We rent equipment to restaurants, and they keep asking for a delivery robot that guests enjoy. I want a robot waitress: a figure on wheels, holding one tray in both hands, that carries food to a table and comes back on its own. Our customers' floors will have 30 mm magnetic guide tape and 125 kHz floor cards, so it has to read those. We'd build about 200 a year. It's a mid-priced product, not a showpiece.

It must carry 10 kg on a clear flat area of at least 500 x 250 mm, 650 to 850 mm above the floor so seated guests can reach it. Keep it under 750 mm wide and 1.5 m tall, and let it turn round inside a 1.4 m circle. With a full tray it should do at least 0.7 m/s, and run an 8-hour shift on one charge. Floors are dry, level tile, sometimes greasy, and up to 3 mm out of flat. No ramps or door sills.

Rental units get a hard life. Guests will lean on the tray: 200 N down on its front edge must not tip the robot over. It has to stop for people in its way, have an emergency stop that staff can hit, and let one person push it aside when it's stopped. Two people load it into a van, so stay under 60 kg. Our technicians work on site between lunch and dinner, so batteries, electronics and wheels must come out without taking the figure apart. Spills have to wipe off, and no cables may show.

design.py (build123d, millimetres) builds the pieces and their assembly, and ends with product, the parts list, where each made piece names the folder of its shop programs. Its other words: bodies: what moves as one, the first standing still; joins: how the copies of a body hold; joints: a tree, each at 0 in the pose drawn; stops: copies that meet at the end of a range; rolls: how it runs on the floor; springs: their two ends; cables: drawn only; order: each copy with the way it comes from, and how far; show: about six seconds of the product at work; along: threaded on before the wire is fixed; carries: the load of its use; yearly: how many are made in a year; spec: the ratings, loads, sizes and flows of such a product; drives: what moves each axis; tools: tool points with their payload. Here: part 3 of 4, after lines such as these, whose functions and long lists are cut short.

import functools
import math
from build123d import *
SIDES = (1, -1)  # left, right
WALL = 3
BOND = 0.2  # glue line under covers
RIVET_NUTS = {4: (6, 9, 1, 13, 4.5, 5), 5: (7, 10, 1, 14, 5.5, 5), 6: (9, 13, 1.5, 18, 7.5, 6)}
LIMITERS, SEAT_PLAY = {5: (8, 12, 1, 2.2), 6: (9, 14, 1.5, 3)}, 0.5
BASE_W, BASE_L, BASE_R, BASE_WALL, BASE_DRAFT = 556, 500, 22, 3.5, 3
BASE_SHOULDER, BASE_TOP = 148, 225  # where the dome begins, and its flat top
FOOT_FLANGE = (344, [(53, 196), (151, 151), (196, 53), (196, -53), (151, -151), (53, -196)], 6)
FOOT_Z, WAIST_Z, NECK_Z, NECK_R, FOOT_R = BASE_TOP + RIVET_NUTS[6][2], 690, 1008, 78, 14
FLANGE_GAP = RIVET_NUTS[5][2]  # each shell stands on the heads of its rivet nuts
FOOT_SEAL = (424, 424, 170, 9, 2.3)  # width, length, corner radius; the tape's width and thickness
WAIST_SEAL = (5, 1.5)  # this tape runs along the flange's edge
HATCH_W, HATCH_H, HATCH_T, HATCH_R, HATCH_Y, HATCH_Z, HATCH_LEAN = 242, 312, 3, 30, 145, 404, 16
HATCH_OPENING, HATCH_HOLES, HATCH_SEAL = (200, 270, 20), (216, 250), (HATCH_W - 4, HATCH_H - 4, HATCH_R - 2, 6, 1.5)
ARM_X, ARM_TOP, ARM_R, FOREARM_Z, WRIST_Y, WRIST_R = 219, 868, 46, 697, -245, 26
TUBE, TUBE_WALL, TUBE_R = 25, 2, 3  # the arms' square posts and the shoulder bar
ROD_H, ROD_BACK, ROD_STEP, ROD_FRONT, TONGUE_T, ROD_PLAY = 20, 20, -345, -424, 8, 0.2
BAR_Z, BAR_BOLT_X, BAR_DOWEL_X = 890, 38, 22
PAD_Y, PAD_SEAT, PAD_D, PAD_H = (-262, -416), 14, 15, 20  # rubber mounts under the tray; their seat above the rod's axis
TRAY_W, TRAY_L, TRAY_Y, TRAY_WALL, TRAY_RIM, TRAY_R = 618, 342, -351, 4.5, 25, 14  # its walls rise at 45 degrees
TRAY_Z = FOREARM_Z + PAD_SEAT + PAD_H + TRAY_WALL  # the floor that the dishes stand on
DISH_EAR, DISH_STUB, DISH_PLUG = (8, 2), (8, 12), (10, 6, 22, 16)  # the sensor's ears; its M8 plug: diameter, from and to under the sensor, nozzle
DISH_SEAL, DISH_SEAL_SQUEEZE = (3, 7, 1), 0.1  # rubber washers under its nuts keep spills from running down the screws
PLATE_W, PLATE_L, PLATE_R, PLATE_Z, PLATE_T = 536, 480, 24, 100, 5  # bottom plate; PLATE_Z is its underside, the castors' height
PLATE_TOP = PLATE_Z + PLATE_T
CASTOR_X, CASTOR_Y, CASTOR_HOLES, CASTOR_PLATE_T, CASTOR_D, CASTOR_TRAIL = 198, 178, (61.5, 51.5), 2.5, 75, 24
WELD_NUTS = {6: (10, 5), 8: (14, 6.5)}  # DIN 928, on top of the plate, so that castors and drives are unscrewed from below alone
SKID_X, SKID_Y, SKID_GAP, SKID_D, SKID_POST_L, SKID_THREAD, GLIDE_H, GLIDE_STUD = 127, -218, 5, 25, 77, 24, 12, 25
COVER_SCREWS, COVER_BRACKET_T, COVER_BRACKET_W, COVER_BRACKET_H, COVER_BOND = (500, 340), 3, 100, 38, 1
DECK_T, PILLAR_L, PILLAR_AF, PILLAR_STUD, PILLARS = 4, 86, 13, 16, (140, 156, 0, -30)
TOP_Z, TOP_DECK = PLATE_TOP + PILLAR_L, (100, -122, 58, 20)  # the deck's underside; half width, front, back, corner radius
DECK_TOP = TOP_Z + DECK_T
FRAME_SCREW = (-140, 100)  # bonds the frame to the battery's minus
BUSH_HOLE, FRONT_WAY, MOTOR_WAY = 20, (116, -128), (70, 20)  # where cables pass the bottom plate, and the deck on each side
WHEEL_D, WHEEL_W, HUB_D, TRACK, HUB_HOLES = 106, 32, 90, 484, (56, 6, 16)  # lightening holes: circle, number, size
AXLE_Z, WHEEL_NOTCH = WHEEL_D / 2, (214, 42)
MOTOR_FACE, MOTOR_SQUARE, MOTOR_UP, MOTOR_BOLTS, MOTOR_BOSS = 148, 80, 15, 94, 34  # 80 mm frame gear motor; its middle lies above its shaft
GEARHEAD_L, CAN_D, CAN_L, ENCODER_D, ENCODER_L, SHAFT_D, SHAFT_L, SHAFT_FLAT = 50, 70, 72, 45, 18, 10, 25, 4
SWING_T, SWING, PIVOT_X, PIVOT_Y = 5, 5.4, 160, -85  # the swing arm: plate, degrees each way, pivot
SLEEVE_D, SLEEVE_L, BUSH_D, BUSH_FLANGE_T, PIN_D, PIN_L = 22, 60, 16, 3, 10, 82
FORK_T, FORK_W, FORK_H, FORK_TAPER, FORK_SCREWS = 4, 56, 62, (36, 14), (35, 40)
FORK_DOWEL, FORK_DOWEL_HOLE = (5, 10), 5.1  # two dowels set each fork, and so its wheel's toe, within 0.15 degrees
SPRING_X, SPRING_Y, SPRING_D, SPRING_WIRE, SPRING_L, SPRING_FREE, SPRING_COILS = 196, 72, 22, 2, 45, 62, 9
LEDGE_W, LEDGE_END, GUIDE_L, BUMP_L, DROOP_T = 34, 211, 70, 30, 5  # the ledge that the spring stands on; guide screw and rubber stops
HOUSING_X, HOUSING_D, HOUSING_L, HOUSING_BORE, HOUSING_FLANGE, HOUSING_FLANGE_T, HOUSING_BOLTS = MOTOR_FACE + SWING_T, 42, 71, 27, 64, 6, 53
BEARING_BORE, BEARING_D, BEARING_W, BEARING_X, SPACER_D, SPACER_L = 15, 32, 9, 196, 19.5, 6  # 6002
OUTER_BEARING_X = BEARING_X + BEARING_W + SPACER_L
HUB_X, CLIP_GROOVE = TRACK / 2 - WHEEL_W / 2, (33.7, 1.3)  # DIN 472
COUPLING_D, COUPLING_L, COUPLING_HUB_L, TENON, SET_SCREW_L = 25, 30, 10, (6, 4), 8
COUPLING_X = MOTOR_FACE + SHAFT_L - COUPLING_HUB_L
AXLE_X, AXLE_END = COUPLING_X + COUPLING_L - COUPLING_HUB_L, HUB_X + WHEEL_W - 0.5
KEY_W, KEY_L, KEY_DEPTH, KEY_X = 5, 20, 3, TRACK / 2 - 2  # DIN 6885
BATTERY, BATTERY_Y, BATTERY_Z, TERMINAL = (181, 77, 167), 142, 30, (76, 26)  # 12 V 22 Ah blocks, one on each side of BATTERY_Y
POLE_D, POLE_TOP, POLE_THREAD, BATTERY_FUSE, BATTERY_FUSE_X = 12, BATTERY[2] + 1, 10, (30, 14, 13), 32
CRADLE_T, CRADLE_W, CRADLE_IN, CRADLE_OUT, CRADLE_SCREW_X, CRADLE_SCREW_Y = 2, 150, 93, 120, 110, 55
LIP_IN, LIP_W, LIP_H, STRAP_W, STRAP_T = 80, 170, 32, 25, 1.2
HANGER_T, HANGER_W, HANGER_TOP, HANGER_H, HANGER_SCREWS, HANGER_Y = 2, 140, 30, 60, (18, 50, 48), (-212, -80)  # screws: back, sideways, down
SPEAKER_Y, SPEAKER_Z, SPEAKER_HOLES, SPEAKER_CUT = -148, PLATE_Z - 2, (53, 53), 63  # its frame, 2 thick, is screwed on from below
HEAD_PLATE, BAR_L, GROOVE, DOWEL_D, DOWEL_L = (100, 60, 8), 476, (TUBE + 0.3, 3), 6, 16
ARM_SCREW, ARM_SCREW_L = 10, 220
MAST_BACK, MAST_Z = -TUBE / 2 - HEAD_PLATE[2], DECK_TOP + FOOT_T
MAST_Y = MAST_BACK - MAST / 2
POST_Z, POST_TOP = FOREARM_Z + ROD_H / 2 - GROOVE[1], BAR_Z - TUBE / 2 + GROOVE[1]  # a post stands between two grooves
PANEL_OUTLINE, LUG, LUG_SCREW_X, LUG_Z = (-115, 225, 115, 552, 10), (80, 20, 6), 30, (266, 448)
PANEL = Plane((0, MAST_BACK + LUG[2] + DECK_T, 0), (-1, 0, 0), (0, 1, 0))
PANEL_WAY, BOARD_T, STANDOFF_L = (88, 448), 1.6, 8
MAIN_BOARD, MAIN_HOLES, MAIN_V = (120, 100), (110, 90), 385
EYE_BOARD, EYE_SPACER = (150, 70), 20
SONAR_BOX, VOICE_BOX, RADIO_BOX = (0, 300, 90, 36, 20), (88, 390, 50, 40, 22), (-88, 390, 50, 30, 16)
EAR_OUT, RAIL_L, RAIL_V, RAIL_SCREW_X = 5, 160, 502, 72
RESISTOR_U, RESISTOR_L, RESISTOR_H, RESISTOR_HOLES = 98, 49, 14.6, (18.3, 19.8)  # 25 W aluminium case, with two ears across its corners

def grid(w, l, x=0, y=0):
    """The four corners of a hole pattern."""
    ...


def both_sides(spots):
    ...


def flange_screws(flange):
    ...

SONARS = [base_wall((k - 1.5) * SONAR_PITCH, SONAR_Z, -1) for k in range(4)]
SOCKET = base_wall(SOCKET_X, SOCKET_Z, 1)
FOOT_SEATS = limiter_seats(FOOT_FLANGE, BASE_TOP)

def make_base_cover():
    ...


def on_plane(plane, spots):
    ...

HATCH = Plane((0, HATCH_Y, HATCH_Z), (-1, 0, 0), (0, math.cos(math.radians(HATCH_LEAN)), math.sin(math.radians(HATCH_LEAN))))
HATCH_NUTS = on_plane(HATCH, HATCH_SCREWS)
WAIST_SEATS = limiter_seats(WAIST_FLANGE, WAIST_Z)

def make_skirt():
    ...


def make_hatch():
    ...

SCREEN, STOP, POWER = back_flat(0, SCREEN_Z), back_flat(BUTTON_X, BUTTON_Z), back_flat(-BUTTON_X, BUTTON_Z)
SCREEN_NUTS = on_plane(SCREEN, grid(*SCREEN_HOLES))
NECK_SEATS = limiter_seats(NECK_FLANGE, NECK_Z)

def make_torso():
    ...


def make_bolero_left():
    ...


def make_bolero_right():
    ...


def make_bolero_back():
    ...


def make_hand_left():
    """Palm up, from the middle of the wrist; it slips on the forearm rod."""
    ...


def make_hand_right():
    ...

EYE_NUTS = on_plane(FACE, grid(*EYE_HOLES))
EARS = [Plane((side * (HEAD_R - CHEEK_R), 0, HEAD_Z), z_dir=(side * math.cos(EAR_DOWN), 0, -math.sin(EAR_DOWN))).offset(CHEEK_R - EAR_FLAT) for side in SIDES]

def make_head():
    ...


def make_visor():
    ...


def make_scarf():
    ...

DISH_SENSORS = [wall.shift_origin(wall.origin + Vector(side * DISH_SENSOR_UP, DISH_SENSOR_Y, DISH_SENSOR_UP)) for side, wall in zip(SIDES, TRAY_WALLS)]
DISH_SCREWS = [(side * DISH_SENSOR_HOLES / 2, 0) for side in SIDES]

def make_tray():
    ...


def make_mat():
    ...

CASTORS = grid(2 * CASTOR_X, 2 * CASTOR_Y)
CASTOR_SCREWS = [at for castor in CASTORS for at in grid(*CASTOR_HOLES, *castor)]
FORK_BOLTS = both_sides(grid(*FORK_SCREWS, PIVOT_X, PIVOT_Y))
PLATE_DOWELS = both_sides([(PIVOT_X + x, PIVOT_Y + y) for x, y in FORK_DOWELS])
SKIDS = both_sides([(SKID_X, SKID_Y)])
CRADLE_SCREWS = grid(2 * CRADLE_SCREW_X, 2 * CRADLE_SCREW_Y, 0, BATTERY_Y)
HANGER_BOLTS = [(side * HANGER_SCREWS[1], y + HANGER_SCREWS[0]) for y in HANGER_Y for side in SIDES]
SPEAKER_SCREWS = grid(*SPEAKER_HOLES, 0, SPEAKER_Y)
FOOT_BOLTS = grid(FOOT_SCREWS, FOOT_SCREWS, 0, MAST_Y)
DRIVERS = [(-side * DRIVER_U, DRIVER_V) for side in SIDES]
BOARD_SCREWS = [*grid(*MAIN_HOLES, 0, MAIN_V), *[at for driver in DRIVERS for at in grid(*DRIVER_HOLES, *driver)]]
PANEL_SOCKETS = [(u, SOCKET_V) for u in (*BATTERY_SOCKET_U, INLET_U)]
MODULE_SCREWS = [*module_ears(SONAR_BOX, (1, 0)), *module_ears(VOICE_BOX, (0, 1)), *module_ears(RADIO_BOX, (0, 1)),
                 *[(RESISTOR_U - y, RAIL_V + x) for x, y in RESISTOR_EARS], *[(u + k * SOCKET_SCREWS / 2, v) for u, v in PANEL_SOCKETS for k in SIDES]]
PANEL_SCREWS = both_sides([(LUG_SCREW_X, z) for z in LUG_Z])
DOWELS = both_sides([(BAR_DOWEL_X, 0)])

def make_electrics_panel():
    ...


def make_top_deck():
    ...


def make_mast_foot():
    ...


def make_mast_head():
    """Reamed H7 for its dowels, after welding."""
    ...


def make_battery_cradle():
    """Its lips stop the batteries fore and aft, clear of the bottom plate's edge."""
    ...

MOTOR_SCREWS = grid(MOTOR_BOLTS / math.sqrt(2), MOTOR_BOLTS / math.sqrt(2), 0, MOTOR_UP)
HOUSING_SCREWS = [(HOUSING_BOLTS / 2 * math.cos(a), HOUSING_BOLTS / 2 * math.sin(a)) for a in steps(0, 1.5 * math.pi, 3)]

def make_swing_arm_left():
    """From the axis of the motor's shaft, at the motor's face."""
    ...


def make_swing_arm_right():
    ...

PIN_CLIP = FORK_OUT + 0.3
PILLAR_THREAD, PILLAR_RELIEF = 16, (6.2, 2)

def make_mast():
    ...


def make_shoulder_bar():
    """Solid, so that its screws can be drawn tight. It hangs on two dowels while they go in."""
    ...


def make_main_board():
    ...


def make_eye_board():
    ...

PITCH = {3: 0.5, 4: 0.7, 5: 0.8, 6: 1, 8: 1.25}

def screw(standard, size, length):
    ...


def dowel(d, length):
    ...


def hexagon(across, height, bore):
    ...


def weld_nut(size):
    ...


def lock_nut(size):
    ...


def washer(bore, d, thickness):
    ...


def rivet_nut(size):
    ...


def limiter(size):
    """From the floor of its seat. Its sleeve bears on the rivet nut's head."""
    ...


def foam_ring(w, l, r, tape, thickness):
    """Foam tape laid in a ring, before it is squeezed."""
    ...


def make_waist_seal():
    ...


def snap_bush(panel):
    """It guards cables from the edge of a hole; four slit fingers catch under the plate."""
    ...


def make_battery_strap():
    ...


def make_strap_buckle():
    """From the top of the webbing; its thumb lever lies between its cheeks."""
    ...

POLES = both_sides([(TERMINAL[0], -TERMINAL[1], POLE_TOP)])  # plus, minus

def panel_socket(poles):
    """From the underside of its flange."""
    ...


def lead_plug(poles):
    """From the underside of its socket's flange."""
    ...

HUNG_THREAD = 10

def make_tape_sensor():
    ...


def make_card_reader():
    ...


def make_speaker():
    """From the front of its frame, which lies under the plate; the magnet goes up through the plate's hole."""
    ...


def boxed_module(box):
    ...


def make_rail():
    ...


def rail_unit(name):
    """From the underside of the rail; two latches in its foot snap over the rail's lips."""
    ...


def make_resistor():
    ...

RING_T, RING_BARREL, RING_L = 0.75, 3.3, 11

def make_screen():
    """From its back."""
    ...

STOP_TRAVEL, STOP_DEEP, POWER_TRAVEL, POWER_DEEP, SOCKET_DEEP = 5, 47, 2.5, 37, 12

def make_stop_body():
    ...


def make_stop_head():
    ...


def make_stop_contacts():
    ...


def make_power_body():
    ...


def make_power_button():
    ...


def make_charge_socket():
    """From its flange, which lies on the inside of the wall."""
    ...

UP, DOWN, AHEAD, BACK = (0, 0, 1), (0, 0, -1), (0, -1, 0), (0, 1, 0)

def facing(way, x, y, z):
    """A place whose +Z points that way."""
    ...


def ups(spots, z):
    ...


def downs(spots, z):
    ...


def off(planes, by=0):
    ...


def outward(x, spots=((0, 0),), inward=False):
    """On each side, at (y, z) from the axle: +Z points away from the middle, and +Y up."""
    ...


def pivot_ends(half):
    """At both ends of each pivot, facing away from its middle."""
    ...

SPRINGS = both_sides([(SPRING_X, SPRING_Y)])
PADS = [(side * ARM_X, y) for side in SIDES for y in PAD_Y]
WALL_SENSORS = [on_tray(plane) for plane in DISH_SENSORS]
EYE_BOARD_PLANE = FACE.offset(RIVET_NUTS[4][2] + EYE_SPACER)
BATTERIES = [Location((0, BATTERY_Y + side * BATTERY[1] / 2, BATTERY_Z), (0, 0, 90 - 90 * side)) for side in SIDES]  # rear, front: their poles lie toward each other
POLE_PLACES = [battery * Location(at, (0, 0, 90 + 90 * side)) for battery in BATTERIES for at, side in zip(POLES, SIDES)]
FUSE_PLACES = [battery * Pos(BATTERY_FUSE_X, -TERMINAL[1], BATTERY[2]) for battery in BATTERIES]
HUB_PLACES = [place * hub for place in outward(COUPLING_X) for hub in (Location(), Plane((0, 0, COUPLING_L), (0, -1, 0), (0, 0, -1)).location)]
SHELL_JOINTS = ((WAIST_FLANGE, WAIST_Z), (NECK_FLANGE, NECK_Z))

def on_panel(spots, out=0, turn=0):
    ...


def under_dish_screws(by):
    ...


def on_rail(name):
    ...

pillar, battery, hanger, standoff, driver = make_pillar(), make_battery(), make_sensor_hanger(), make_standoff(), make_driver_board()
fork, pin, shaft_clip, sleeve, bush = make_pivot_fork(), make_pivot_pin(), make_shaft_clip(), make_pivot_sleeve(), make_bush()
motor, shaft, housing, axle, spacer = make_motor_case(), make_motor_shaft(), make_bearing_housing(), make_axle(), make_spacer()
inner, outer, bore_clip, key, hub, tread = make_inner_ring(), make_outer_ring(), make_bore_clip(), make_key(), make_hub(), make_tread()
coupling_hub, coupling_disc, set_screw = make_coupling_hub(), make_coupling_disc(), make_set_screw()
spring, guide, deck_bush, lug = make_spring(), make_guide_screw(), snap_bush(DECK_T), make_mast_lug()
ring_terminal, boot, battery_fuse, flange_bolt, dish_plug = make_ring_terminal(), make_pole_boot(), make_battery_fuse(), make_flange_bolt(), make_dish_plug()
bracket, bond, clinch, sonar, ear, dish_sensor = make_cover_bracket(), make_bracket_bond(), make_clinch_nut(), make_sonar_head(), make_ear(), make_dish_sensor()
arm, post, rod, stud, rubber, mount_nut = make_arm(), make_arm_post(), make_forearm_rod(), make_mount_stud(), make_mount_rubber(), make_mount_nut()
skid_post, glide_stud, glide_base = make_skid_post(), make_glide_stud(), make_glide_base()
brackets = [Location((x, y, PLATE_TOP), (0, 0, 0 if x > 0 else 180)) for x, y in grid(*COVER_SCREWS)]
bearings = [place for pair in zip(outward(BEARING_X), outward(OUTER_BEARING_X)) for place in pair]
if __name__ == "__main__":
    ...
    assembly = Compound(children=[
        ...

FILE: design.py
        *[place * weld_nut(8) for place in ups(CASTOR_SCREWS, PLATE_TOP)],  # Castor nut
        *[place * skid_post for place in downs(SKIDS, PLATE_Z)],  # Skid post
        *[place * screw("ISO4762", 8, 25) for place in ups(SKIDS, PLATE_TOP)],  # Skid screw
        *[place * glide_stud for place in ups(SKIDS, SKID_GAP + GLIDE_H)],  # Glide stud
        *[place * glide_base for place in ups(SKIDS, SKID_GAP + GLIDE_H)],  # Glide base
        *[place * hexagon(13, 4, 8) for place in downs(SKIDS, PLATE_Z - SKID_POST_L)],  # Glide nut

        *[Pos(side * PIVOT_X, PIVOT_Y, PLATE_Z) * fork for side in SIDES],  # Pivot fork
        *[place * screw("ISO4762", 5, 10) for place in downs(FORK_BOLTS, PLATE_Z - FORK_T)],  # Fork screw
        *[place * dowel(*FORK_DOWEL) for place in downs(PLATE_DOWELS, PLATE_TOP)],  # Fork dowel
        *[place * pin for place in outward(PIVOT_X, [(PIVOT_Y, 0)])],  # Pivot pin
        *[place * shaft_clip for place in pivot_ends(PIN_CLIP)],  # Pin circlip
        Pos(MOTOR_FACE, 0, AXLE_Z) * make_swing_arm_left(),  # Swing arm left-1
        Pos(-MOTOR_FACE, 0, AXLE_Z) * make_swing_arm_right(),  # Swing arm right-1
        *[place * sleeve for place in outward(PIVOT_X - SLEEVE_L / 2, [(PIVOT_Y, 0)])],  # Pivot sleeve
        *[place * bush for place in pivot_ends(SLEEVE_L / 2)],  # Pivot bush
        *[place * motor for place in outward(MOTOR_FACE)],  # Gear motor
        *[place * shaft for place in outward(MOTOR_FACE)],  # Motor shaft
        *[place * screw("ISO4762", 5, 55) for place in outward(MOTOR_FACE - GEARHEAD_L, MOTOR_SCREWS, inward=True)],  # Motor screw
        *[place * housing for place in outward(HOUSING_X)],  # Bearing housing
        *[place * screw("ISO4762", 4, 10) for place in outward(HOUSING_X + HOUSING_FLANGE_T, HOUSING_SCREWS)],  # Housing screw
        *[place * outer for place in bearings],  # Bearing outer ring
        *[place * inner for place in bearings],  # Bearing inner ring
        *[place * bore_clip for place in outward(OUTER_BEARING_X + BEARING_W)],  # Bore circlip
        *[place * axle for place in outward(AXLE_X)],  # Axle
        *[place * coupling_hub for place in HUB_PLACES],  # Coupling hub
        *[place * coupling_disc for place in outward(COUPLING_X + COUPLING_L / 2)],  # Coupling disc
        *[place * facing(AHEAD, 0, -SHAFT_FLAT - SET_SCREW_L, COUPLING_HUB_L / 2) * set_screw for place in HUB_PLACES],  # Set screw
        *[place * Pos(0, 0, BEARING_W) * spacer for place in bearings],  # Spacer
        *[place * Location((BEARING_BORE / 2 - KEY_DEPTH, 0, 0), (0, 90, 0)) * key for place in outward(KEY_X)],  # Key
        *[place * hub for place in outward(HUB_X)],  # Hub
        *[place * tread for place in outward(HUB_X)],  # Tread
        *[place * washer(6.4, 20, 1.5) for place in outward(HUB_X + WHEEL_W)],  # Hub washer
        *[place * screw("ISO7380", 6, 12) for place in outward(HUB_X + WHEEL_W + 1.5)],  # Hub screw
        *[place * spring for place in ups(SPRINGS, PLATE_Z - SPRING_L)],  # Spring
        *[place * guide for place in downs(SPRINGS, PLATE_Z)],  # Guide screw
        *[place * weld_nut(6) for place in ups(SPRINGS, PLATE_TOP)],  # Guide nut
        *[place * washer(7.7, 15, BUMP_L) for place in downs(SPRINGS, PLATE_Z)],  # Bump stop
        *[place * washer(7.7, 18, DROOP_T) for place in ups(SPRINGS, PLATE_Z - GUIDE_L)],  # Droop stop

        *[Location((0, y, PLATE_Z), (0, 0, 90)) * hanger for y in HANGER_Y],  # Sensor hanger
        *[place * screw("ISO4762", 5, 8) for place in downs(HANGER_BOLTS, PLATE_Z - HANGER_T)],  # Hanger screw
        Pos(0, HANGER_Y[0], PLATE_Z - HANGER_SCREWS[2]) * make_tape_sensor(),  # Tape sensor-1
        Pos(0, HANGER_Y[1], PLATE_Z - HANGER_SCREWS[2]) * make_card_reader(),  # Card reader-1
        *[facing(BACK, x, y - HANGER_SCREWS[0] + HANGER_T, PLATE_Z - HANGER_SCREWS[2]) * screw("ISO4762", 4, 10) for x, y in HANGER_BOLTS],  # Sensor screw
        Pos(0, SPEAKER_Y, SPEAKER_Z) * make_speaker(),  # Loudspeaker-1
        *[place * screw("ISO7045", 3, 6) for place in downs(SPEAKER_SCREWS, SPEAKER_Z)],  # Speaker screw
        Pos(*FRONT_WAY, PLATE_TOP) * snap_bush(PLATE_T),  # Plate bush-1
        Location((*FRAME_SCREW, PLATE_TOP), (0, 0, -90)) * ring_terminal,  # Ring terminal-1
        Pos(*FRAME_SCREW, PLATE_TOP + RING_T) * screw("ISO4762", 5, 8),  # Frame screw-1

        Pos(0, BATTERY_Y, PLATE_Z - CRADLE_T) * make_battery_cradle(),  # Battery cradle-1
        *[place * screw("ISO4762", 5, 8) for place in downs(CRADLE_SCREWS, PLATE_Z - CRADLE_T)],  # Cradle screw
        *[place * battery for place in BATTERIES],  # Battery
        *[place * ring_terminal for place in POLE_PLACES],  # Pole lug
        *[place * Pos(0, 0, RING_T) * screw("ISO7380", 5, 8) for place in POLE_PLACES],  # Pole screw
        *[place * boot for place in POLE_PLACES],  # Pole boot
        *[place * battery_fuse for place in FUSE_PLACES],  # Battery fuse
        Pos(0, BATTERY_Y, BATTERY_Z) * make_battery_strap(),  # Battery strap-1
        Pos(0, BATTERY_Y - 2 * TERMINAL[1], BATTERY_Z + BATTERY[2] + STRAP_T) * make_strap_buckle(),  # Strap buckle-1

        *[place * pillar for place in ups(grid(*PILLARS), PLATE_TOP)],  # Pillar
        *[place * lock_nut(8) for place in downs(grid(*PILLARS), PLATE_Z)],  # Pillar nut
        Pos(0, 0, TOP_Z) * make_top_deck(),  # Top deck-1
        *[place * screw("ISO4762", 8, 12) for place in ups(grid(*PILLARS), DECK_TOP)],  # Deck screw
        *[place * deck_bush for place in ups(both_sides([MOTOR_WAY]), DECK_TOP) + on_panel(both_sides([PANEL_WAY]))],  # Deck bush

        Pos(0, MAST_Y, DECK_TOP) * make_mast_foot(),  # Mast foot-1
        Pos(0, MAST_Y, MAST_Z) * make_mast(),  # Mast-1
        facing(BACK, 0, MAST_BACK, BAR_Z) * make_mast_head(),  # Mast head-1
        *[facing(BACK, 0, MAST_BACK, z) * lug for z in LUG_Z],  # Mast lug
        *[facing(BACK, x, MAST_BACK, BAR_Z) * dowel(DOWEL_D, DOWEL_L) for x, _ in DOWELS],  # Bar dowel
        *[place * screw("ISO4762", 6, 20) for place in ups(FOOT_BOLTS, MAST_Z)],  # Mast screw
        *[place * lock_nut(6) for place in downs(FOOT_BOLTS, TOP_Z)],  # Mast nut
        Pos(0, 0, BAR_Z) * make_shoulder_bar(),  # Shoulder bar-1
        *[facing(BACK, side * BAR_BOLT_X, TUBE / 2, BAR_Z) * screw("ISO4762", 8, 35) for side in SIDES],  # Bar screw

        PANEL.offset(-DECK_T).location * make_electrics_panel(),  # Electrics panel-1
        *[place * screw("ISO4762", 6, 12) for place in on_panel(PANEL_SCREWS)],  # Panel screw
        *[place * standoff for place in on_panel(BOARD_SCREWS)],  # Standoff
        on_panel([(0, MAIN_V)], STANDOFF_L)[0] * make_main_board(),  # Main board-1
        *[place * driver for place in on_panel(DRIVERS, STANDOFF_L, 180)],  # Driver board
        *[place * screw("ISO7045", 3, 6) for place in on_panel(BOARD_SCREWS, STANDOFF_L + BOARD_T)],  # Board screw
        on_panel([SONAR_BOX[:2]])[0] * boxed_module(SONAR_BOX),  # Sonar controller-1
        on_panel([VOICE_BOX[:2]], turn=90)[0] * boxed_module(VOICE_BOX),  # Voice module-1
        on_panel([RADIO_BOX[:2]], turn=90)[0] * boxed_module(RADIO_BOX),  # Radio module-1
        on_panel([(RESISTOR_U, RAIL_V)], turn=90)[0] * make_resistor(),  # Braking resistor-1
        *[place * panel_socket(2) for place in on_panel(PANEL_SOCKETS[:2])],  # Battery socket
        *[place * lead_plug(2) for place in on_panel(PANEL_SOCKETS[:2])],  # Battery plug
        on_panel(PANEL_SOCKETS)[2] * panel_socket(3),  # Inlet socket-1
        on_panel(PANEL_SOCKETS)[2] * lead_plug(3),  # Inlet plug-1
        *[place * screw("ISO7045", 3, 6) for place in on_panel(MODULE_SCREWS, 2)],  # Module screw
        on_panel([(0, RAIL_V)])[0] * make_rail(),  # Rail-1
        *[place * screw("ISO7380", 4, 6) for place in on_panel(both_sides([(RAIL_SCREW_X, RAIL_V)]), 1)],  # Rail screw
        on_rail("fuse") * rail_unit("fuse"),  # Fuse holder-1
        on_rail("breaker") * rail_unit("breaker"),  # Circuit breaker-1
        on_rail("line") * rail_unit("line"),  # Line relay-1

        on_rail("relay") * rail_unit("relay"),  # Motor relay-1
        *[on_rail(pole) * rail_unit("plus") for pole in ("plus", "minus")],  # Terminal block
        on_rail("diode") * rail_unit("diode"),  # Charging diode-1

        make_base_cover(),  # Base cover-1
        *[place * bracket for place in brackets],  # Cover bracket
        *[place * bond for place in brackets],  # Bracket bond
        *[place * clinch for place in ups(grid(*COVER_SCREWS), PLATE_TOP + COVER_BRACKET_T)],  # Clinch nut
        *[place * flange_bolt for place in downs(grid(*COVER_SCREWS), PLATE_Z)],  # Cover screw
        *[place * sonar for place in off(SONARS)],  # Sonar head
        SOCKET.offset(-BASE_WALL).location * make_charge_socket(),  # Charging socket-1
        SOCKET.location * hexagon(18, 2, 16),  # Socket nut-1

        make_skirt(),  # Skirt-1
        *[place * rivet_nut(6) for place in downs(flange_screws(FOOT_FLANGE), FOOT_Z)],  # Skirt rivet nut
        *[seat.location * limiter(6) for seat in FOOT_SEATS],  # Skirt limiter
        *[seat.offset(LIMITERS[6][2]).location * screw("ISO4762", 6, 20) for seat in FOOT_SEATS],  # Skirt screw
        Pos(0, 0, BASE_TOP) * foam_ring(*FOOT_SEAL),  # Foot seal-1
        Pos(0, 0, WAIST_Z) * make_waist_seal(),  # Waist seal-1
        HATCH.location * foam_ring(*HATCH_SEAL),  # Hatch seal-1
        HATCH.offset(RIVET_NUTS[4][2]).location * make_hatch(),  # Hatch-1
        *[place * screw("ISO7380", 4, 16) for place in off(HATCH_NUTS, RIVET_NUTS[4][2] + HATCH_T)],  # Hatch screw
        *[place * rivet_nut(4) for place in off(HATCH_NUTS + SCREEN_NUTS + EYE_NUTS)],  # Panel rivet nut

        make_torso(),  # Torso-1
        *[place * rivet_nut(5) for flange, z in SHELL_JOINTS for place in downs(flange_screws(flange), z + FLANGE_GAP)],  # Flange rivet nut
        *[seat.location * limiter(5) for seat in WAIST_SEATS + NECK_SEATS],  # Flange limiter
        *[seat.offset(LIMITERS[5][2]).location * screw("ISO4762", 5, 20) for seat in WAIST_SEATS + NECK_SEATS],  # Flange screw
        SCREEN.offset(RIVET_NUTS[4][2]).location * make_screen(),  # Touch screen-1
        *[place * screw("ISO7380", 4, 20) for place in off(SCREEN_NUTS, RIVET_NUTS[4][2] + 5)],  # Screen screw
        STOP.location * make_stop_body(),  # Stop button body-1
        STOP.location * make_stop_head(),  # Stop button head-1
        STOP.offset(-WALL - 6).location * washer(22, 29, 6),  # Stop button nut-1
        STOP.location * make_stop_contacts(),  # Stop button contacts-1
        POWER.location * make_power_body(),  # Power switch body-1
        POWER.location * make_power_button(),  # Power switch button-1
        POWER.offset(-WALL - 3).location * hexagon(22, 3, 19),  # Power switch nut-1
        make_bolero_left(),  # Bolero left-1
        make_bolero_right(),  # Bolero right-1
        make_bolero_back(),  # Bolero back-1

        make_head(),  # Head-1
        *[place * washer(4.3, 8, EYE_SPACER) for place in off(EYE_NUTS, RIVET_NUTS[4][2])],  # Eye spacer
        EYE_BOARD_PLANE.location * make_eye_board(),  # Eye board-1
        *[place * screw("ISO7045", 4, 35) for place in off(EYE_NUTS, RIVET_NUTS[4][2] + EYE_SPACER + BOARD_T)],  # Eye screw
        make_visor(),  # Visor-1
        *[place * ear for place in off(EARS, BOND / 2)],  # Ear
        make_scarf(),  # Scarf-1

        *[Pos(side * ARM_X, 0, 0) * arm for side in SIDES],  # Arm
        *[Pos(side * ARM_X, 0, POST_Z) * post for side in SIDES],  # Arm post
        *[Pos(side * ARM_X, 0, FOREARM_Z) * rod for side in SIDES],  # Forearm rod
        *[place * screw("ISO4762", ARM_SCREW, ARM_SCREW_L) for place in downs(both_sides([(ARM_X, 0)]), FOREARM_Z - ROD_H / 2)],  # Arm screw
        Pos(ARM_X, WRIST_Y - BOND, FOREARM_Z) * make_hand_left(),  # Hand left-1
        Pos(-ARM_X, WRIST_Y - BOND, FOREARM_Z) * make_hand_right(),  # Hand right-1
        *[place * stud for place in ups(PADS, FOREARM_Z + PAD_SEAT)],  # Mount stud
        *[place * rubber for place in ups(PADS, FOREARM_Z + PAD_SEAT)],  # Mount rubber
        *[place * mount_nut for place in ups(PADS, FOREARM_Z + PAD_SEAT)],  # Mount nut
        Pos(0, TRAY_Y, TRAY_Z) * make_tray(),  # Tray-1
        *[place * screw("ISO10642", 4, 10) for place in ups(PADS, TRAY_Z)],  # Tray screw
        *[place * dish_sensor for place in off(WALL_SENSORS)],  # Dish sensor
        *[place * screw("ISO7380", 3, 12) for seat in WALL_SENSORS for place in off(on_plane(seat, DISH_SCREWS), DISH_EAR[1])],  # Dish sensor screw
        *[place * washer(*DISH_SEAL) for place in under_dish_screws(DISH_SEAL[2])],  # Dish sensor washer
        *[place * Rot(180, 0, 0) * lock_nut(3) for place in under_dish_screws(DISH_SEAL[2] - DISH_SEAL_SQUEEZE)],  # Dish sensor nut
        *[place * dish_plug for place in off(WALL_SENSORS)],  # Dish plug
        Pos(0, TRAY_Y, TRAY_Z) * make_mat(),  # Mat-1
    ])


# ---------------------------------------------------------------- the product
WHITE, BLUE, ZINC, ALUMINIUM = "#f2f2ee paint", "#1428c8 paint", "zinc steel", "aluminium"
STEEL, SHEET_ALUMINIUM, BAR_ALUMINIUM = "mild steel S235", "aluminium 5052-H32", "aluminium 6061-T6"


def made(material, finish, *names, **words):
    return {name: {"folder": name.lower().replace(" ", "_"), "material": material, "finish": finish, **words} for name in names}


def bought(name, material, finish, grams, *threads, **words):
    return {"bought": name, "material": material, "finish": finish, "grams": grams, **({"threads": list(threads)} if threads else {}), **words}


def thread(male, size, start, end, pitch=None):
    """From start to end: points, or heights on the piece's axis."""
    start, end = ((0, 0, at) if isinstance(at, (int, float)) else at for at in (start, end))
    return {"male": male, "d": size, "pitch": pitch or PITCH[size], "from": list(start), "to": list(end)}


def rivet_nut_entry(size, grams):
    _, _, height, length, threaded, grip = RIVET_NUTS[size]
    return bought(f"multi-grip blind rivet nut M{size}, flat head, knurled, sheet 0.5-{grip}, steel", ZINC, ZINC, grams, thread(False, size, height - length + threaded, height - length))


def copies(name, first, last=None):
    """The copies numbered first to last, or 1 to first."""
    return [f"{name}-{k}" for k in (range(first, last + 1) if last else range(1, first + 1))]


def share(k, **counts):
    """The copies that belong to the left (0) or the right (1) side, of pieces of which each side has so many."""
    return [copy for name, count in counts.items() for copy in copies(name.replace("_", " "), k * count + 1, (k + 1) * count)]


def put(names, way=None, travel=None, **words):
    return {"put": [names] if isinstance(names, str) else names, **({"from": [round(v, 4) for v in way], "travel": travel} if way else {}), **words}


def group(name, *steps_of_it):
    return {"group": name, "steps": list(steps_of_it)}


CASTOR = f"short-trail swivel castor, offset {CASTOR_TRAIL}, plate 77 x 67, polyurethane wheel 75 x 25, 75 kg"
GLIDE = "levelling foot, fixed base M8 x 25, base 25, 100 kg"
MOTOR = "DC gear motor 24 V 25 W, 80 mm spur gearhead 20:1, 150 rpm, 1.47 N m, with two-channel Hall encoder"
STOP_BUTTON, POWER_SWITCH = "mushroom-head emergency stop 22 mm, twist release, NC contact 10 A", "latching power switch 19 mm, 5 A, ring lit on 12 V"
CHARGING_SOCKET, MOUNT = "GX16 charging socket, 3 poles, 7 A", "rubber mount 15 x 20, M4 stud 10 long, M4 hole 6 deep"
COUPLING, STRAP = "Oldham coupling 25 x 30, bores 10, acetal disc, 4 N m", "polyester lashing strap 25 x 1000 with cam buckle, 250 daN"
BATTERY_CONNECTOR, INLET_CONNECTOR = "keyed panel connector, 2 poles, 30 A, shrouded", "keyed panel connector, 3 poles, 15 A, shrouded"
DISH_SENSOR = "through-beam photoelectric sensor 12 V 0.2 W, with angled M8 plug"
HUNG_THREADS = [thread(False, 4, (side * HANGER_SCREWS[1], 0, 0), (side * HANGER_SCREWS[1], -HUNG_THREAD, 0)) for side in SIDES]
# Threads without a nylon-insert nut take medium threadlocker where both parts are metal
STANDARD = {"Castor screw": "ISO4762 M8x16", "Skid screw": "ISO4762 M8x25", "Glide nut": "ISO4035 M8",
            "Fork screw": "ISO4762 M5x10", "Fork dowel": f"ISO2338 {FORK_DOWEL[0]}x{FORK_DOWEL[1]}",
            "Motor screw": "ISO4762 M5x55", "Housing screw": "ISO4762 M4x10", "Bearing outer ring": "BEARING 6002", "Bearing inner ring": "BEARING 6002",
            "Set screw": f"ISO4026 M4x{SET_SCREW_L}", "Hub screw": "ISO7380 M6x12", "Hanger screw": "ISO4762 M5x8",
            "Sensor screw": "ISO4762 M4x10", "Speaker screw": "ISO7045 M3x6", "Cradle screw": "ISO4762 M5x8", "Pole screw": "ISO7380 M5x8",
            "Frame screw": "ISO4762 M5x8", "Panel screw": "ISO4762 M6x12", "Bar dowel": f"ISO2338 {DOWEL_D}x{DOWEL_L}",
            "Board screw": "ISO7045 M3x6", "Deck screw": "ISO4762 M8x12", "Module screw": "ISO7045 M3x6", "Rail screw": "ISO7380 M4x6",
            "Mast screw": "ISO4762 M6x20", "Mast nut": "ISO7040 M6", "Bar screw": "ISO4762 M8x35", "Clinch nut": "CLINCH M6",
            "Skirt screw": "ISO4762 M6x20", "Hatch screw": "ISO7380 M4x16", "Flange screw": "ISO4762 M5x20", "Screen screw": "ISO7380 M4x20",
            "Eye screw": "ISO7045 M4x35", "Arm screw": f"ISO4762 M{ARM_SCREW}x{ARM_SCREW_L}", "Pillar nut": "ISO7040 M8",
            "Tray screw": "ISO10642 M4x10", "Dish sensor nut": "ISO10511 M3"}
PIECES = {
    **made("PA6", WHITE, "Skirt", "Torso", "Head", "Arm"), **made("ABS", WHITE, "Hand left", "Hand right", "Hatch"),
    **made("ABS", BLUE, "Base cover", "Bolero left", "Bolero right", "Bolero back", "Ear"),
    **made("acrylic", "#0c0c10 plastic", "Visor"), **made("ABS", "#141416 plastic", "Tray"), **made("fabric", "#b98a58 fabric", "Mat"),
    **made(STEEL, ZINC, "Bottom plate", "Pivot fork", "Cover bracket", "Battery cradle", "Swing arm left", "Swing arm right", "Pivot sleeve"),
    **made(STEEL, "dark grey paint", "Mast", "Mast foot", "Mast head", "Mast lug"), **made("steel S355", ZINC, "Arm post"),
    **made("free-cutting steel 11SMnPb30", ZINC, "Pillar",
           threads=[thread(True, 8, -PILLAR_RELIEF[1], -PILLAR_STUD), thread(False, 8, PILLAR_L, PILLAR_L - PILLAR_THREAD)]),
    **made("steel C45", "blackened steel", "Axle", "Pivot pin", "Spacer"), **made("spring steel", "spring steel", "Spring"),
    **made(SHEET_ALUMINIUM, ALUMINIUM, "Top deck", "Electrics panel", "Sensor hanger"),
    **made(BAR_ALUMINIUM, ALUMINIUM, "Bearing housing", "Hub", "Shoulder bar", "Skid post"),
    **made("aluminium 7075-T6", ALUMINIUM, "Forearm rod"), **made("rubber NBR", "black rubber", "Tread"),
    **made("FR4", "green", "Main board", "Driver board"), **made("FR4", "black", "Eye board"),
    **{name: {"bought": size} for name, size in STANDARD.items()},
    "Castor plate": bought(CASTOR, ZINC, ZINC, 153), "Castor fork": bought(CASTOR, ZINC, ZINC, 194),
    "Castor wheel": bought(CASTOR, "rubber", "grey", 87),  # polyurethane on a plastic centre
    **{name: bought(f"square weld nut M{size}, DIN 928, steel", "mild steel", ZINC, grams, thread(False, size, 0, WELD_NUTS[size][1]))  # plated with the plate
       for name, size, grams in (("Castor nut", 8, 7.3), ("Guide nut", 6, 2.7))},
    "Glide stud": bought(GLIDE, ZINC, ZINC, 11.5, thread(True, 8, 0, GLIDE_STUD)), "Glide base": bought(GLIDE, "pa6", "black plastic", 2.4),
    "Gear motor": bought(MOTOR, ALUMINIUM, "dark grey paint", 1700), "Motor shaft": bought(MOTOR, "steel", "bright steel", 30),
    "Coupling hub": bought(COUPLING, ALUMINIUM, ALUMINIUM, 12, thread(False, 4, *[(0, -d / 2, COUPLING_HUB_L / 2) for d in (COUPLING_D, SHAFT_D)])),
    "Coupling disc": bought(COUPLING, "acetal (POM)", "black plastic", 4.5),
    "Dish sensor screw": {"bought": "ISO7380 M3x12", "finish": "blackened steel"},
    "Dish sensor washer": bought("EPDM washer 3 x 7 x 1", "rubber", "black rubber", 0.04),
    "Cover screw": bought("hex flange bolt M6 x 12, class 8.8, zinc plated, DIN 6921", "steel, class 8.8", ZINC, 7.5, thread(True, 6, -2, -12)),
    "Pin circlip": bought("shaft circlip DIN 471 10 x 1, groove 9.6 x 1.1", "spring steel", "blackened spring steel", 0.43),
    "Bore circlip": bought("bore circlip DIN 472 32 x 1.2, groove 33.7 x 1.3", "spring steel", "blackened spring steel", 2.3),
    "Pivot bush": bought("flanged sintered bush 10 x 16 x 10, flange 22 x 3", "sintered bronze SINT-A50, oil-soaked", "bronze, brass-coloured", 11.6),
    "Key": bought("parallel key DIN6885 A 5 x 5 x 20, steel C45", "steel C45", "bright steel", 3.7),
    "Guide screw": bought("shoulder screw 8 x 70, M6, ISO 7379, 12.9", "alloy steel 12.9", "blackened steel", 35, thread(True, 6, -2.6, -11)),
    "Bump stop": bought("rubber spring sleeve 15 x 30, tight on 8", "rubber", "black rubber", 4.5),
    "Droop stop": bought("rubber washer 18 x 5, tight on 8", "rubber", "black rubber", 1.2),
    "Hub washer": bought("large or penny washer M6, 20 x 1.5, zinc steel", "mild steel", ZINC, 3.3),
    "Skirt limiter": bought("flanged compression limiter for M6, knurled, 9 x 3, flange 14 x 1.5, zinc steel", "mild steel", ZINC, 2.1),
    "Flange limiter": bought("flanged compression limiter for M5, knurled, 8 x 2.2, flange 12 x 1, zinc steel", "mild steel", ZINC, 1.2),
    **{f"{name} seal": bought(f"self-adhesive closed-cell EPDM foam tape {sizes[-2]} x {sizes[-1]}", "foam", "light grey foam", grams)
       for name, sizes, grams in (("Foot", FOOT_SEAL, 3.9), ("Waist", WAIST_SEAL, 0.9), ("Hatch", HATCH_SEAL, 1.4))},
    "Skirt rivet nut": rivet_nut_entry(6, 4.3), "Flange rivet nut": rivet_nut_entry(5, 2), "Panel rivet nut": rivet_nut_entry(4, 1.4),
    "Standoff": bought("male-female hexagon standoff M3 x 8 + 6, 5.5 across flats, brass", "brass", "brass", 1.8, thread(True, 3, 0, -6), thread(False, 3, STANDOFF_L, 2)),
    "Eye spacer": bought("round spacer M4 x 20, bore 4.3, outside 8, nylon", "PA6", "black plastic", 0.8),
    "Plate bush": bought("snap bush for a 20 mm hole in a 5 mm plate, nylon", "PA6", "black plastic", 1),
    "Deck bush": bought("snap bush for a 20 mm hole in a 4 mm plate, nylon", "PA6", "black plastic", 1),
    "Bracket bond": bought("gap-filling polyurethane adhesive, on primer", "rubber", "black rubber", 4),
    "Battery strap": bought(STRAP, "fabric", "black fabric", 20), "Strap buckle": bought(STRAP, "zinc", ZINC, 45),
    "Mount stud": bought(MOUNT, ZINC, ZINC, 2.9, thread(True, 4, 0, -10)), "Mount rubber": bought(MOUNT, "rubber, 55 shore a", "black", 3.3),
    "Mount nut": bought(MOUNT, ZINC, ZINC, 2.6, thread(False, 4, PAD_H, PAD_H - 6)),
    "Battery": bought("sealed lead-acid battery 12 V 22 Ah, 181 x 77 x 167, M5 poles, carrying strap", "ABS", "dark grey plastic", 6300,
                      *[thread(False, 5, at, (*at[:2], POLE_TOP - POLE_THREAD)) for at in POLES]),
    "Pole boot": bought("insulating boot for an M5 battery pole", "rubber", "black rubber", 2),
    "Battery fuse": bought("sealed in-line holder with blade fuse 20 A 32 V", "PA6", "black plastic", 12),
    "Battery socket": bought(BATTERY_CONNECTOR, "PA6", "yellow plastic", 6), "Battery plug": bought(BATTERY_CONNECTOR, "PA6", "yellow plastic", 6),
    "Inlet socket": bought(INLET_CONNECTOR, "PA6", "black plastic", 6), "Inlet plug": bought(INLET_CONNECTOR, "PA6", "black plastic", 6),
    "Tape sensor": bought("magnetic guide sensor, 16 Hall points, 12 V 0.5 W, RS-232", ALUMINIUM, "black", 190, *HUNG_THREADS),
    "Card reader": bought("RFID floor card reader 125 kHz, 12 V 1 W, RS-232", "ABS", "black plastic", 170, *HUNG_THREADS),
    "Loudspeaker": bought("loudspeaker 8 ohm 5 W, 66 mm square frame, shielded magnet", ZINC, ZINC, 138),
    "Sonar head": bought("sealed ultrasonic sensor head 40 kHz in a barbed rubber sleeve, for a 22 mm hole", "rubber", "black plastic", 14),
    "Sonar controller": bought("four-channel ultrasonic controller 12 V 0.5 W, serial output", "ABS", "black plastic", 55),
    "Voice module": bought("MP3 voice module with amplifier 12 V 3 W, serial input", "ABS", "black plastic", 45),
    "Radio module": bought("433 MHz radio modem 5 V 0.3 W, inner aerial", "ABS", "grey plastic", 25),
    "Rail": bought("DIN rail 35 x 7.5, 160 long", ZINC, ZINC, 58),
    "Fuse holder": bought("rail fuse holder with cartridge fuse 10 x 38, 15 A", "PA6", "light grey plastic", 60),
    "Circuit breaker": bought("DC circuit breaker 10 A, one pole, main switch", "PA6", "light grey plastic", 110),
    **dict.fromkeys(("Line relay", "Motor relay"), bought("rail relay, 16 wide, coil 24 V 0.65 W with diode, changeover contact 16 A", "PA6", "blue plastic", 65)),
    "Terminal block": bought("rail distribution block 32 A, 6 ways", "PA6", "grey plastic", 70),
    "Charging diode": bought("rail terminal with Schottky diode 10 A 45 V", "PA6", "grey plastic", 20),
    "Braking resistor": bought("wirewound resistor 4.7 ohm 25 W in an aluminium case", ALUMINIUM, "brass", 14),
    **dict.fromkeys(("Ring terminal", "Pole lug"), bought("bare crimp ring terminal M5, 1.5-2.5 mm2", "copper, tinned", "tin", 0.6)),
    "Touch screen": bought("7 inch serial touch screen in a case, 12 V 3 W", "ABS", "black plastic", 380),
    "Dish sensor": bought(DISH_SENSOR, "ABS", "white plastic", 12, thread(True, DISH_STUB[0], -TRAY_WALL, -DISH_STUB[1], 1)),
    "Dish plug": bought(DISH_SENSOR, "PA6", "black plastic", 5, thread(False, DISH_STUB[0], -DISH_PLUG[1], -DISH_STUB[1] - 1, 1)),
    "Stop button body": bought(STOP_BUTTON, "pa6", "black plastic", 14, thread(True, 22, -13, -0.5, 1.5)),
    "Stop button head": bought(STOP_BUTTON, "pa6", "red plastic", 14), "Stop button contacts": bought(STOP_BUTTON, "pa6", "grey plastic", 17),
    "Stop button nut": bought(STOP_BUTTON, "pa6", "grey plastic", 4, thread(False, 22, 0, 6, 1.5)),
    "Power switch body": bought(POWER_SWITCH, "stainless steel 304", "stainless steel", 21.6, thread(True, 19, 0, -16, 1)),
    "Power switch button": bought(POWER_SWITCH, "stainless steel 304", "stainless steel", 3.6),
    "Power switch nut": bought(POWER_SWITCH, "nickel brass", "nickel", 4.2, thread(False, 19, 0, 3, 1)),
    "Charging socket": bought(CHARGING_SOCKET, "zinc alloy, nickel plated", "nickel", 12, thread(True, 16, 0, 11.5, 1)),
    "Socket nut": bought(CHARGING_SOCKET, "brass, nickel plated", "nickel", 1.4, thread(False, 16, 0, 2, 1)),
    "Scarf": bought("neck scarf 500 x 500 of polyurethane-coated polyester, 100 g/m2, folded to a band", "fabric", "#1a9cc4 fabric", 25),
}

NAMES = ("left", "right")
BODIES = {"frame": ["Bottom plate-1"], "stop button": ["Stop button head-1"], "power button": ["Power switch button-1"]}
JOINTS, JOINS = [], []
for k, (name, side) in enumerate(zip(NAMES, SIDES)):
    BODIES[f"{name} swing arm"] = [f"Swing arm {name}-1", *share(k, Pivot_sleeve=1, Pivot_bush=2, Gear_motor=1, Motor_screw=4, Bearing_housing=1,
                                                                 Housing_screw=4, Bearing_outer_ring=2, Bore_circlip=1)]
    BODIES[f"{name} wheel"] = share(k, Axle=1, Motor_shaft=1, Coupling_hub=2, Coupling_disc=1, Set_screw=2, Bearing_inner_ring=2, Spacer=2, Key=1,
                                    Hub=1, Tread=1, Hub_washer=1, Hub_screw=1)
    JOINTS += [{"name": f"{name} suspension", "type": "hinge", "on": "frame", "moves": f"{name} swing arm", "at": [side * PIVOT_X, PIVOT_Y, AXLE_Z],
                "axis": [1, 0, 0], "range": [-SWING, SWING]},
               {"name": f"{name} wheel", "type": "hinge", "on": f"{name} swing arm", "moves": f"{name} wheel", "at": [side * TRACK / 2, 0, AXLE_Z], "axis": [1, 0, 0]}]
    JOINS += [[f"Pivot sleeve-{k + 1}", f"Swing arm {name}-1", "weld"], [f"Tread-{k + 1}", f"Hub-{k + 1}", "overmould"],  # a MIG fillet on each face
              *[[bush, f"Pivot sleeve-{k + 1}", "press"] for bush in share(k, Pivot_bush=2)],
              *[[ring_copy, f"Bearing housing-{k + 1}", "press"] for ring_copy in share(k, Bearing_outer_ring=2)],
              *[[ring_copy, f"Axle-{k + 1}", "press"] for ring_copy in share(k, Bearing_inner_ring=2)],
              *[[clip, f"Pivot pin-{k + 1}", "snap"] for clip in share(k, Pin_circlip=2)], [f"Bore circlip-{k + 1}", f"Bearing housing-{k + 1}", "snap"]]
for k, (x, y) in enumerate(CASTORS, 1):
    BODIES[f"castor fork {k}"], BODIES[f"castor wheel {k}"] = [f"Castor fork-{k}"], [f"Castor wheel-{k}"]
    JOINTS += [{"name": f"swivel {k}", "type": "hinge", "on": "frame", "moves": f"castor fork {k}", "at": [x, y, PLATE_Z], "axis": [0, 0, 1]},
               {"name": f"castor {k}", "type": "hinge", "on": f"castor fork {k}", "moves": f"castor wheel {k}", "at": [x, y + CASTOR_TRAIL, CASTOR_D / 2], "axis": [1, 0, 0]}]
JOINTS += [{"name": name, "type": "slide", "on": "frame", "moves": f"{name} button", "at": list(plane.origin), "axis": list(AHEAD), "range": [0, travel]}
           for name, plane, travel in (("stop", STOP, STOP_TRAVEL), ("power", POWER, POWER_TRAVEL))]
WELDED_NUTS = copies("Castor nut", len(CASTOR_SCREWS)) + copies("Guide nut", 2)
RAIL_COPIES = ["Fuse holder-1", "Circuit breaker-1", "Line relay-1", "Motor relay-1", *copies("Terminal block", 2), "Charging diode-1"]
AT_FOOT, AT_WAIST, AT_NECK = len(FOOT_SEATS), len(WAIST_SEATS), (len(WAIST_SEATS) + 1, len(WAIST_SEATS + NECK_SEATS))  # the numbers of their fasteners
RIVETED = {"Skirt-1": (copies("Skirt rivet nut", AT_FOOT), copies("Panel rivet nut", 6)), "Torso-1": (copies("Flange rivet nut", AT_WAIST), copies("Panel rivet nut", 7, 10)),
           "Head-1": (copies("Flange rivet nut", *AT_NECK), copies("Panel rivet nut", 11, 14))}
LIMITED = {"Base cover-1": copies("Skirt limiter", AT_FOOT), "Skirt-1": copies("Flange limiter", AT_WAIST), "Torso-1": copies("Flange limiter", *AT_NECK)}
JOINS += [*[[copy, "Mast-1", "weld"] for copy in ("Mast foot-1", "Mast head-1", *copies("Mast lug", 2))],  # MIG fillets
          *[[copy, "Bottom plate-1", "weld"] for copy in WELDED_NUTS],  # projection welds
          *[[copy, "Mast head-1", "press"] for copy in copies("Bar dowel", 2)], *[[copy, "Bottom plate-1", "press"] for copy in copies("Fork dowel", 4)],
          *[[copy, shell, "crimp"] for shell, (in_flange, in_wall) in RIVETED.items() for copy in in_flange + in_wall],
          *[[copy, shell, "press"] for shell, sleeves in LIMITED.items() for copy in sleeves],
          ["Foot seal-1", "Base cover-1", "glue"], ["Waist seal-1", "Skirt-1", "glue"], ["Hatch seal-1", "Skirt-1", "glue"],
          *[[f"Clinch nut-{k}", f"Cover bracket-{k}", "press"] for k in range(1, 5)],
          *[[f"Bracket bond-{k}", copy, "glue"] for k in range(1, 5) for copy in (f"Cover bracket-{k}", "Base cover-1")],
          *[[copy, "Base cover-1", "snap"] for copy in copies("Sonar head", 4)], *[[copy, "Rail-1", "snap"] for copy in RAIL_COPIES],
          ["Plate bush-1", "Bottom plate-1", "snap"], *[[f"Deck bush-{k}", "Top deck-1" if k < 3 else "Electrics panel-1", "snap"] for k in range(1, 5)],
          *[[f"Bolero {name}-1", "Torso-1", "glue"] for name in (*NAMES, "back")], *[[copy, "Head-1", "glue"] for copy in ("Ear-1", "Ear-2")],  # polyurethane, on primer
          *[[f"Hand {name}-1", f"Arm-{k}", "glue"] for k, name in enumerate(NAMES, 1)], *[[f"Bolero {name}-1", "Bolero back-1", "glue"] for name in NAMES],
          ["Visor-1", "Head-1", "glue"],  # on acrylic tape, which a thread cuts to reach the eye board
          *[[f"Battery fuse-{k}", f"Battery-{k}", "glue"] for k in (1, 2)],  # on a self-adhesive pad
          *[[f"Pole boot-{k + 1}", f"Battery-{k // 2 + 1}", "press"] for k in range(4)],
          *[["Battery strap-1", copy, "tie"] for copy in ("Battery cradle-1", *copies("Battery", 2))], ["Scarf-1", "Torso-1", "tie"], ["Mat-1", "Tray-1", "rests"]]


def drive_steps(k):
    """A drive is built on its swing arm and pinned into its fork, and goes up onto its dowels as one. To change a wheel, the robot is stood on blocks;
    guide screw and fork screws come out from below, and the drive is lowered on its slack leads until the wheel is under the cover's rim."""
    n, out, inward = k + 1, (SIDES[k], 0, 0), (-SIDES[k], 0, 0)
    bearings = [[f"Bearing outer ring-{b}", f"Bearing inner ring-{b}"] for b in (2 * k + 1, 2 * k + 2)]
    return [group(f"stub {n}", put(f"Axle-{n}"), put(f"Coupling hub-{2 * n}", inward, 20), put(f"Set screw-{2 * n}", (0, SIDES[k], 0), 20), put(f"Coupling disc-{n}", inward, 20)),
            group(f"motor {n}", put(share(k, Gear_motor=1, Motor_shaft=1)), put(f"Coupling hub-{2 * k + 1}", out, 20), put(f"Set screw-{2 * k + 1}", DOWN, 30)),
            group(f"axle {n}", put(f"Bearing housing-{n}"), put(bearings[0], out, 40), put(f"@stub {n}", inward, 120), put(f"Spacer-{2 * k + 1}", out, 70),
                  put(bearings[1], out, 60), put(f"Bore circlip-{n}", out, 50), put(f"Spacer-{2 * n}", out, 50), put(f"Key-{n}", (0, SIDES[k], 0), 30)),
            group(f"wheel {n}", put(f"Hub-{n}"), put(f"Tread-{n}", in_place="poured")),
            group(f"drive {n}", put(f"Swing arm {NAMES[k]}-1"), put(f"Pivot sleeve-{n}", out, 70), put(f"Pivot bush-{2 * k + 1}", out, 40), put(f"Pivot bush-{2 * n}", inward, 20),
                  put(f"@motor {n}", inward, 60), put(share(k, Motor_screw=4), inward, 100), put(f"@axle {n}", out, 70),
                  put(share(k, Housing_screw=4), out, 110), put(f"@wheel {n}", out, 40), put(f"Hub washer-{n}", out, 10), put(f"Hub screw-{n}", out, 20),
                  put(f"Pivot fork-{n}", UP, 80), put(f"Pivot pin-{n}", out, 160), put(f"Pin circlip-{2 * k + 1}", out, 90), put(f"Pin circlip-{2 * n}", inward, 130)),
            put(f"Bump stop-{n}", DOWN, 110), put(f"Spring-{n}", DOWN, 110), put(f"@drive {n}", DOWN, 120), put(share(k, Fork_screw=4), DOWN, 120),
            group(f"guide {n}", put(f"Guide screw-{n}"), put(f"Droop stop-{n}", UP, 90)), put(f"@guide {n}", DOWN, 120)]


def castor_steps(k):
    """Each screw is brought up past the end of the wheel's axle."""
    return [put([f"Castor {part}-{k}" for part in ("plate", "fork", "wheel")], DOWN, 110),
            *[put(copies("Castor screw", 4 * k - 3 + i, 4 * k - 2 + i), path=[[0, 0, -25], [side * 3, 0, 0], [0, 0, -100]]) for i, side in zip((0, 2), SIDES)]]


def skid_steps(k):
    """The glide is set on a gauge with the chassis on its castors, and locked by its nut."""
    return [group(f"glide {k}", put([f"Glide stud-{k}", f"Glide base-{k}"]), put(f"Glide nut-{k}", UP, 30)),
            put(f"Skid post-{k}", DOWN, 110), put(f"Skid screw-{k}", UP, 40), put(f"@glide {k}", DOWN, 50)]


def arm_steps(k):
    """The dish sensor's lead is laid through the empty shell first. The post finds the rod's groove, and the whole arm that of the shoulder bar."""
    n = k + 1
    return [group(f"arm {n}", put(f"Arm-{n}"), put(f"Forearm rod-{n}", AHEAD, 310), put(f"Arm post-{n}", UP, 210), put(f"Hand {NAMES[k]}-1", AHEAD, 200),
                  *[put([f"Mount {part}-{m}" for part in ("stud", "rubber", "nut")], UP, 30) for m in (2 * k + 1, 2 * n)]),
            put(f"@arm {n}", path=[[0, 0, -70], [SIDES[k] * 150, 0, 0]]), put(f"Arm screw-{n}", path=[[0, 0, -270], [SIDES[k] * 100, 0, 0]])]


def battery_steps(k):
    """A battery gets its fused lead on the bench, and goes in through the hatch: the rear one first, which then slides back."""
    n = k + 1
    return [group(f"battery {n}", put(f"Battery-{n}"), *[put(share(k, **{name: 2}), UP, 20) for name in ("Pole_lug", "Pole_screw", "Pole_boot")], put(f"Battery fuse-{n}", UP, 20)),
            put(f"@battery {n}", path=[*[[0, -BATTERY[1], 0]] * (1 - k), [0, 0, 255], [0, 200, 0]])]


def through_waist(plane):
    """The way out of the torso from behind a button."""
    return [[0, -60, 0], [-plane.origin.X, -40, 0], [0, 0, -120]]


THROUGH_SKIRT = [[0, 0, -80], [0, -10, 0], [0, 0, -420]]  # from the waist, past the recess of the hatch
ORDER = [
    put("Bottom plate-1"), put(WELDED_NUTS, UP, 20), put(copies("Fork dowel", 4), DOWN, 20),
    *[step for k in range(1, 5) for step in castor_steps(k)], *skid_steps(1), *skid_steps(2),
    put("Loudspeaker-1", DOWN, 110), put(copies("Speaker screw", 4), DOWN, 110),
    *[step for k, unit in enumerate(("Tape sensor-1", "Card reader-1")) for step in (
        group(f"hanger {k + 1}", put(f"Sensor hanger-{k + 1}"), put(unit, AHEAD, 50), put(share(k, Sensor_screw=2), BACK, 40)),
        put(f"@hanger {k + 1}", DOWN, 110), put(share(k, Hanger_screw=2), DOWN, 110))],
    put("Plate bush-1", UP, 30),
    put("Ring terminal-1", UP, 40), put("Frame screw-1", UP, 40),
    put(copies("Pillar", 4), UP, 120), put(copies("Pillar nut", 4), DOWN, 110),
    put("Battery cradle-1", DOWN, 110), put(copies("Cradle screw", 4), DOWN, 110), *drive_steps(0), *drive_steps(1),
    group("mast", put("Mast foot-1"), put("Mast-1", UP, 20), put(["Mast head-1", *copies("Mast lug", 2)], BACK, 80), put(copies("Bar dowel", 2), BACK, 50)),
    group("top deck", put("Top deck-1"), put(copies("Deck bush", 2), UP, 20), put("@mast", UP, 20),
          put(copies("Mast screw", 4), UP, 760), put(copies("Mast nut", 4), DOWN, 20)),
    put("@top deck", UP, 40), put(copies("Deck screw", 4), UP, 760),
    group("panel", put("Electrics panel-1"), put(copies("Deck bush", 3, 4), BACK, 20), put(copies("Standoff", 12), BACK, 20),
          put(["Main board-1", *copies("Driver board", 2)], BACK, 20), put(copies("Board screw", 12), BACK, 20),
          put(["Sonar controller-1", "Voice module-1", "Radio module-1", "Braking resistor-1", *copies("Battery socket", 2), "Inlet socket-1"], BACK, 40),
          put(copies("Module screw", len(MODULE_SCREWS)), BACK, 40), put("Rail-1", BACK, 40), put(copies("Rail screw", 2), BACK, 40), *[put(copy, BACK, 80) for copy in RAIL_COPIES]),
    put("@panel", BACK, 280), put(copies("Panel screw", 4), BACK, 280),
    *[group(f"bracket {k}", put(f"Cover bracket-{k}"), put(f"Clinch nut-{k}", UP, 50)) for k in range(1, 5)],
    *[put(f"@bracket {k}", UP, 60) for k in range(1, 5)], put(copies("Cover screw", 4), DOWN, 130), put(copies("Bracket bond", 4), in_place="poured"),

    group("skirt", put("Skirt-1"), put(RIVETED["Skirt-1"][0], DOWN, 30), put(RIVETED["Skirt-1"][1], HATCH.z_dir, 120),
          put(LIMITED["Skirt-1"], path=THROUGH_SKIRT), put("Waist seal-1", UP, 30), put("Hatch seal-1", HATCH.z_dir, 120)),
    group("torso", put("Torso-1"), put(RIVETED["Torso-1"][0], DOWN, 30), put(RIVETED["Torso-1"][1], BACK, 40), put(LIMITED["Torso-1"], DOWN, 340),
          put(["Stop button body-1", "Stop button head-1"], BACK, 40), put("Stop button nut-1", path=through_waist(STOP)), put("Stop button contacts-1", path=through_waist(STOP)),
          put(["Power switch body-1", "Power switch button-1"], BACK, 60), put("Power switch nut-1", path=through_waist(POWER))),
    group("head", put("Head-1"), put(RIVETED["Head-1"][0], DOWN, 30), put(RIVETED["Head-1"][1], AHEAD, 100), put(copies("Eye spacer", 4), AHEAD, 100),
          put("Eye board-1", AHEAD, 80), put(copies("Eye screw", 4), AHEAD, 110), put("Visor-1", AHEAD, 80), *[put(f"Ear-{k + 1}", EARS[k].z_dir, 20) for k in (0, 1)]),
    group("upper body", put("@torso"), put("@head", UP, 30), put(copies("Flange screw", *AT_NECK), DOWN, 350),
          put("@skirt", DOWN, 30), put(copies("Flange screw", AT_WAIST), path=THROUGH_SKIRT)),
    group("body", put("Base cover-1"), put(LIMITED["Base cover-1"], DOWN, 220), put("Foot seal-1", UP, 30),
          put(copies("Sonar head", 4), SONARS[0].z_dir, 30), put("Charging socket-1", path=[list(SOCKET.z_dir * -30), [0, 0, -130]]), put("Socket nut-1", SOCKET.z_dir, 20),
          put("@upper body", UP, 30), put(copies("Skirt screw", AT_FOOT), DOWN, 230)),
    # The body is lowered once, with no lead connected, and is bonded to its brackets where it stands: on shims, with the mast's head
    # in the middle of the torso's holes. That takes up the shells' scatter. The electrics are serviced through the hatch and behind the screen;
    # castors, glides, loudspeaker and drives from below, with the body on
    put("@body", UP, 920), put("Shoulder bar-1", path=[[0, DOWEL_L - HEAD_PLATE[2] + 2, 0], [520, 0, 0]]), put(copies("Bar screw", 2), BACK, 290),
    put("Bolero left-1", AHEAD, 500), put("Bolero right-1", AHEAD, 500), put("Bolero back-1", BACK, 270),
    *arm_steps(0), *arm_steps(1), put("Touch screen-1", BACK, 150), put(copies("Screen screw", 4), BACK, 150),
    group("tray", put("Tray-1"), *[step for k, seat in enumerate(DISH_SENSORS) for step in (
        put(f"Dish sensor-{k + 1}", seat.z_dir, 70), put(share(k, Dish_sensor_screw=2), seat.z_dir, 70),
        *[put(share(k, **{name: 2}), -seat.z_dir, 40) for name in ("Dish_sensor_washer", "Dish_sensor_nut")])]),
    put("@tray", path=[[0, 0, 5], [0, -350, 0]]), put(copies("Tray screw", 4), UP, 580), put("Mat-1", UP, 580),
    *[put(f"Dish plug-{k + 1}", -seat.z_dir, 40) for k, seat in enumerate(DISH_SENSORS)],
    *battery_steps(0), *battery_steps(1), put("Battery strap-1", in_place="tied"), put("Strap buckle-1", path=[[0, 0, 150], [0, 200, 0]]),
    put([*copies("Battery plug", 2), "Inlet plug-1"], path=[[0, 70, 0], [0, 0, 130], [0, 210, 0]]),
    put("Hatch-1", HATCH.z_dir, 120), put(copies("Hatch screw", 6), HATCH.z_dir, 120), put("Scarf-1", in_place="tied"),
]

RED, BLACK, GREY = "red rubber", "black rubber", "grey rubber"
BOARD_TOP, BEHIND_PANEL, UNDER_PANEL, PIN_PITCH, LOOP_Y = STANDOFF_L + BOARD_T, -24, PANEL_OUTLINE[1] - 13, 7.2, -75
FRAME_BOND = Vector(FRAME_SCREW[0], FRAME_SCREW[1] - RING_L, PLATE_TOP + RING_BARREL / 2)


def lead(d, finish, *corners, on="frame"):
    """A cable along straight runs, with bends of four diameters or as wide as the runs allow. on: the body that holds its first end."""
    corners = [Vector(*at) for at in corners]
    runs = [b - a for a, b in zip(corners, corners[1:])]
    ways = [run.normalized() for run in runs]
    reach = [0, *[4 * d * math.tan(math.radians(a.get_angle(b)) / 2) for a, b in zip(ways, ways[1:])], 0]
    fits = [min(1, run.length / (a + b + 1e-9)) for run, a, b in zip(runs, reach, reach[1:])]
    reach = [r * min(fits[max(k - 1, 0):k + 1]) for k, r in enumerate(reach)]
    through = []
    for k, way in enumerate(ways):
        start, end = corners[k] + way * reach[k], corners[k + 1] - way * reach[k + 1]
        through += [(at, way) for at in ((start, end) if (end - start).length > 2 or k in (0, len(ways) - 1) else (start,))]
    through = [step for k, step in enumerate(through) if k == 0 or (step[0] - through[k - 1][0]).length > 0.5]
    return {"d": d, "finish": finish, "through": [[on if k == 0 else "frame", [round(v, 1) for v in at], [round(v, 3) for v in way]] for k, (at, way) in enumerate(through)]}


def at_panel(*spots):
    """Points of (u, v, level above the panel's face)."""
    return [PANEL.from_local_coords(at) for at in spots]
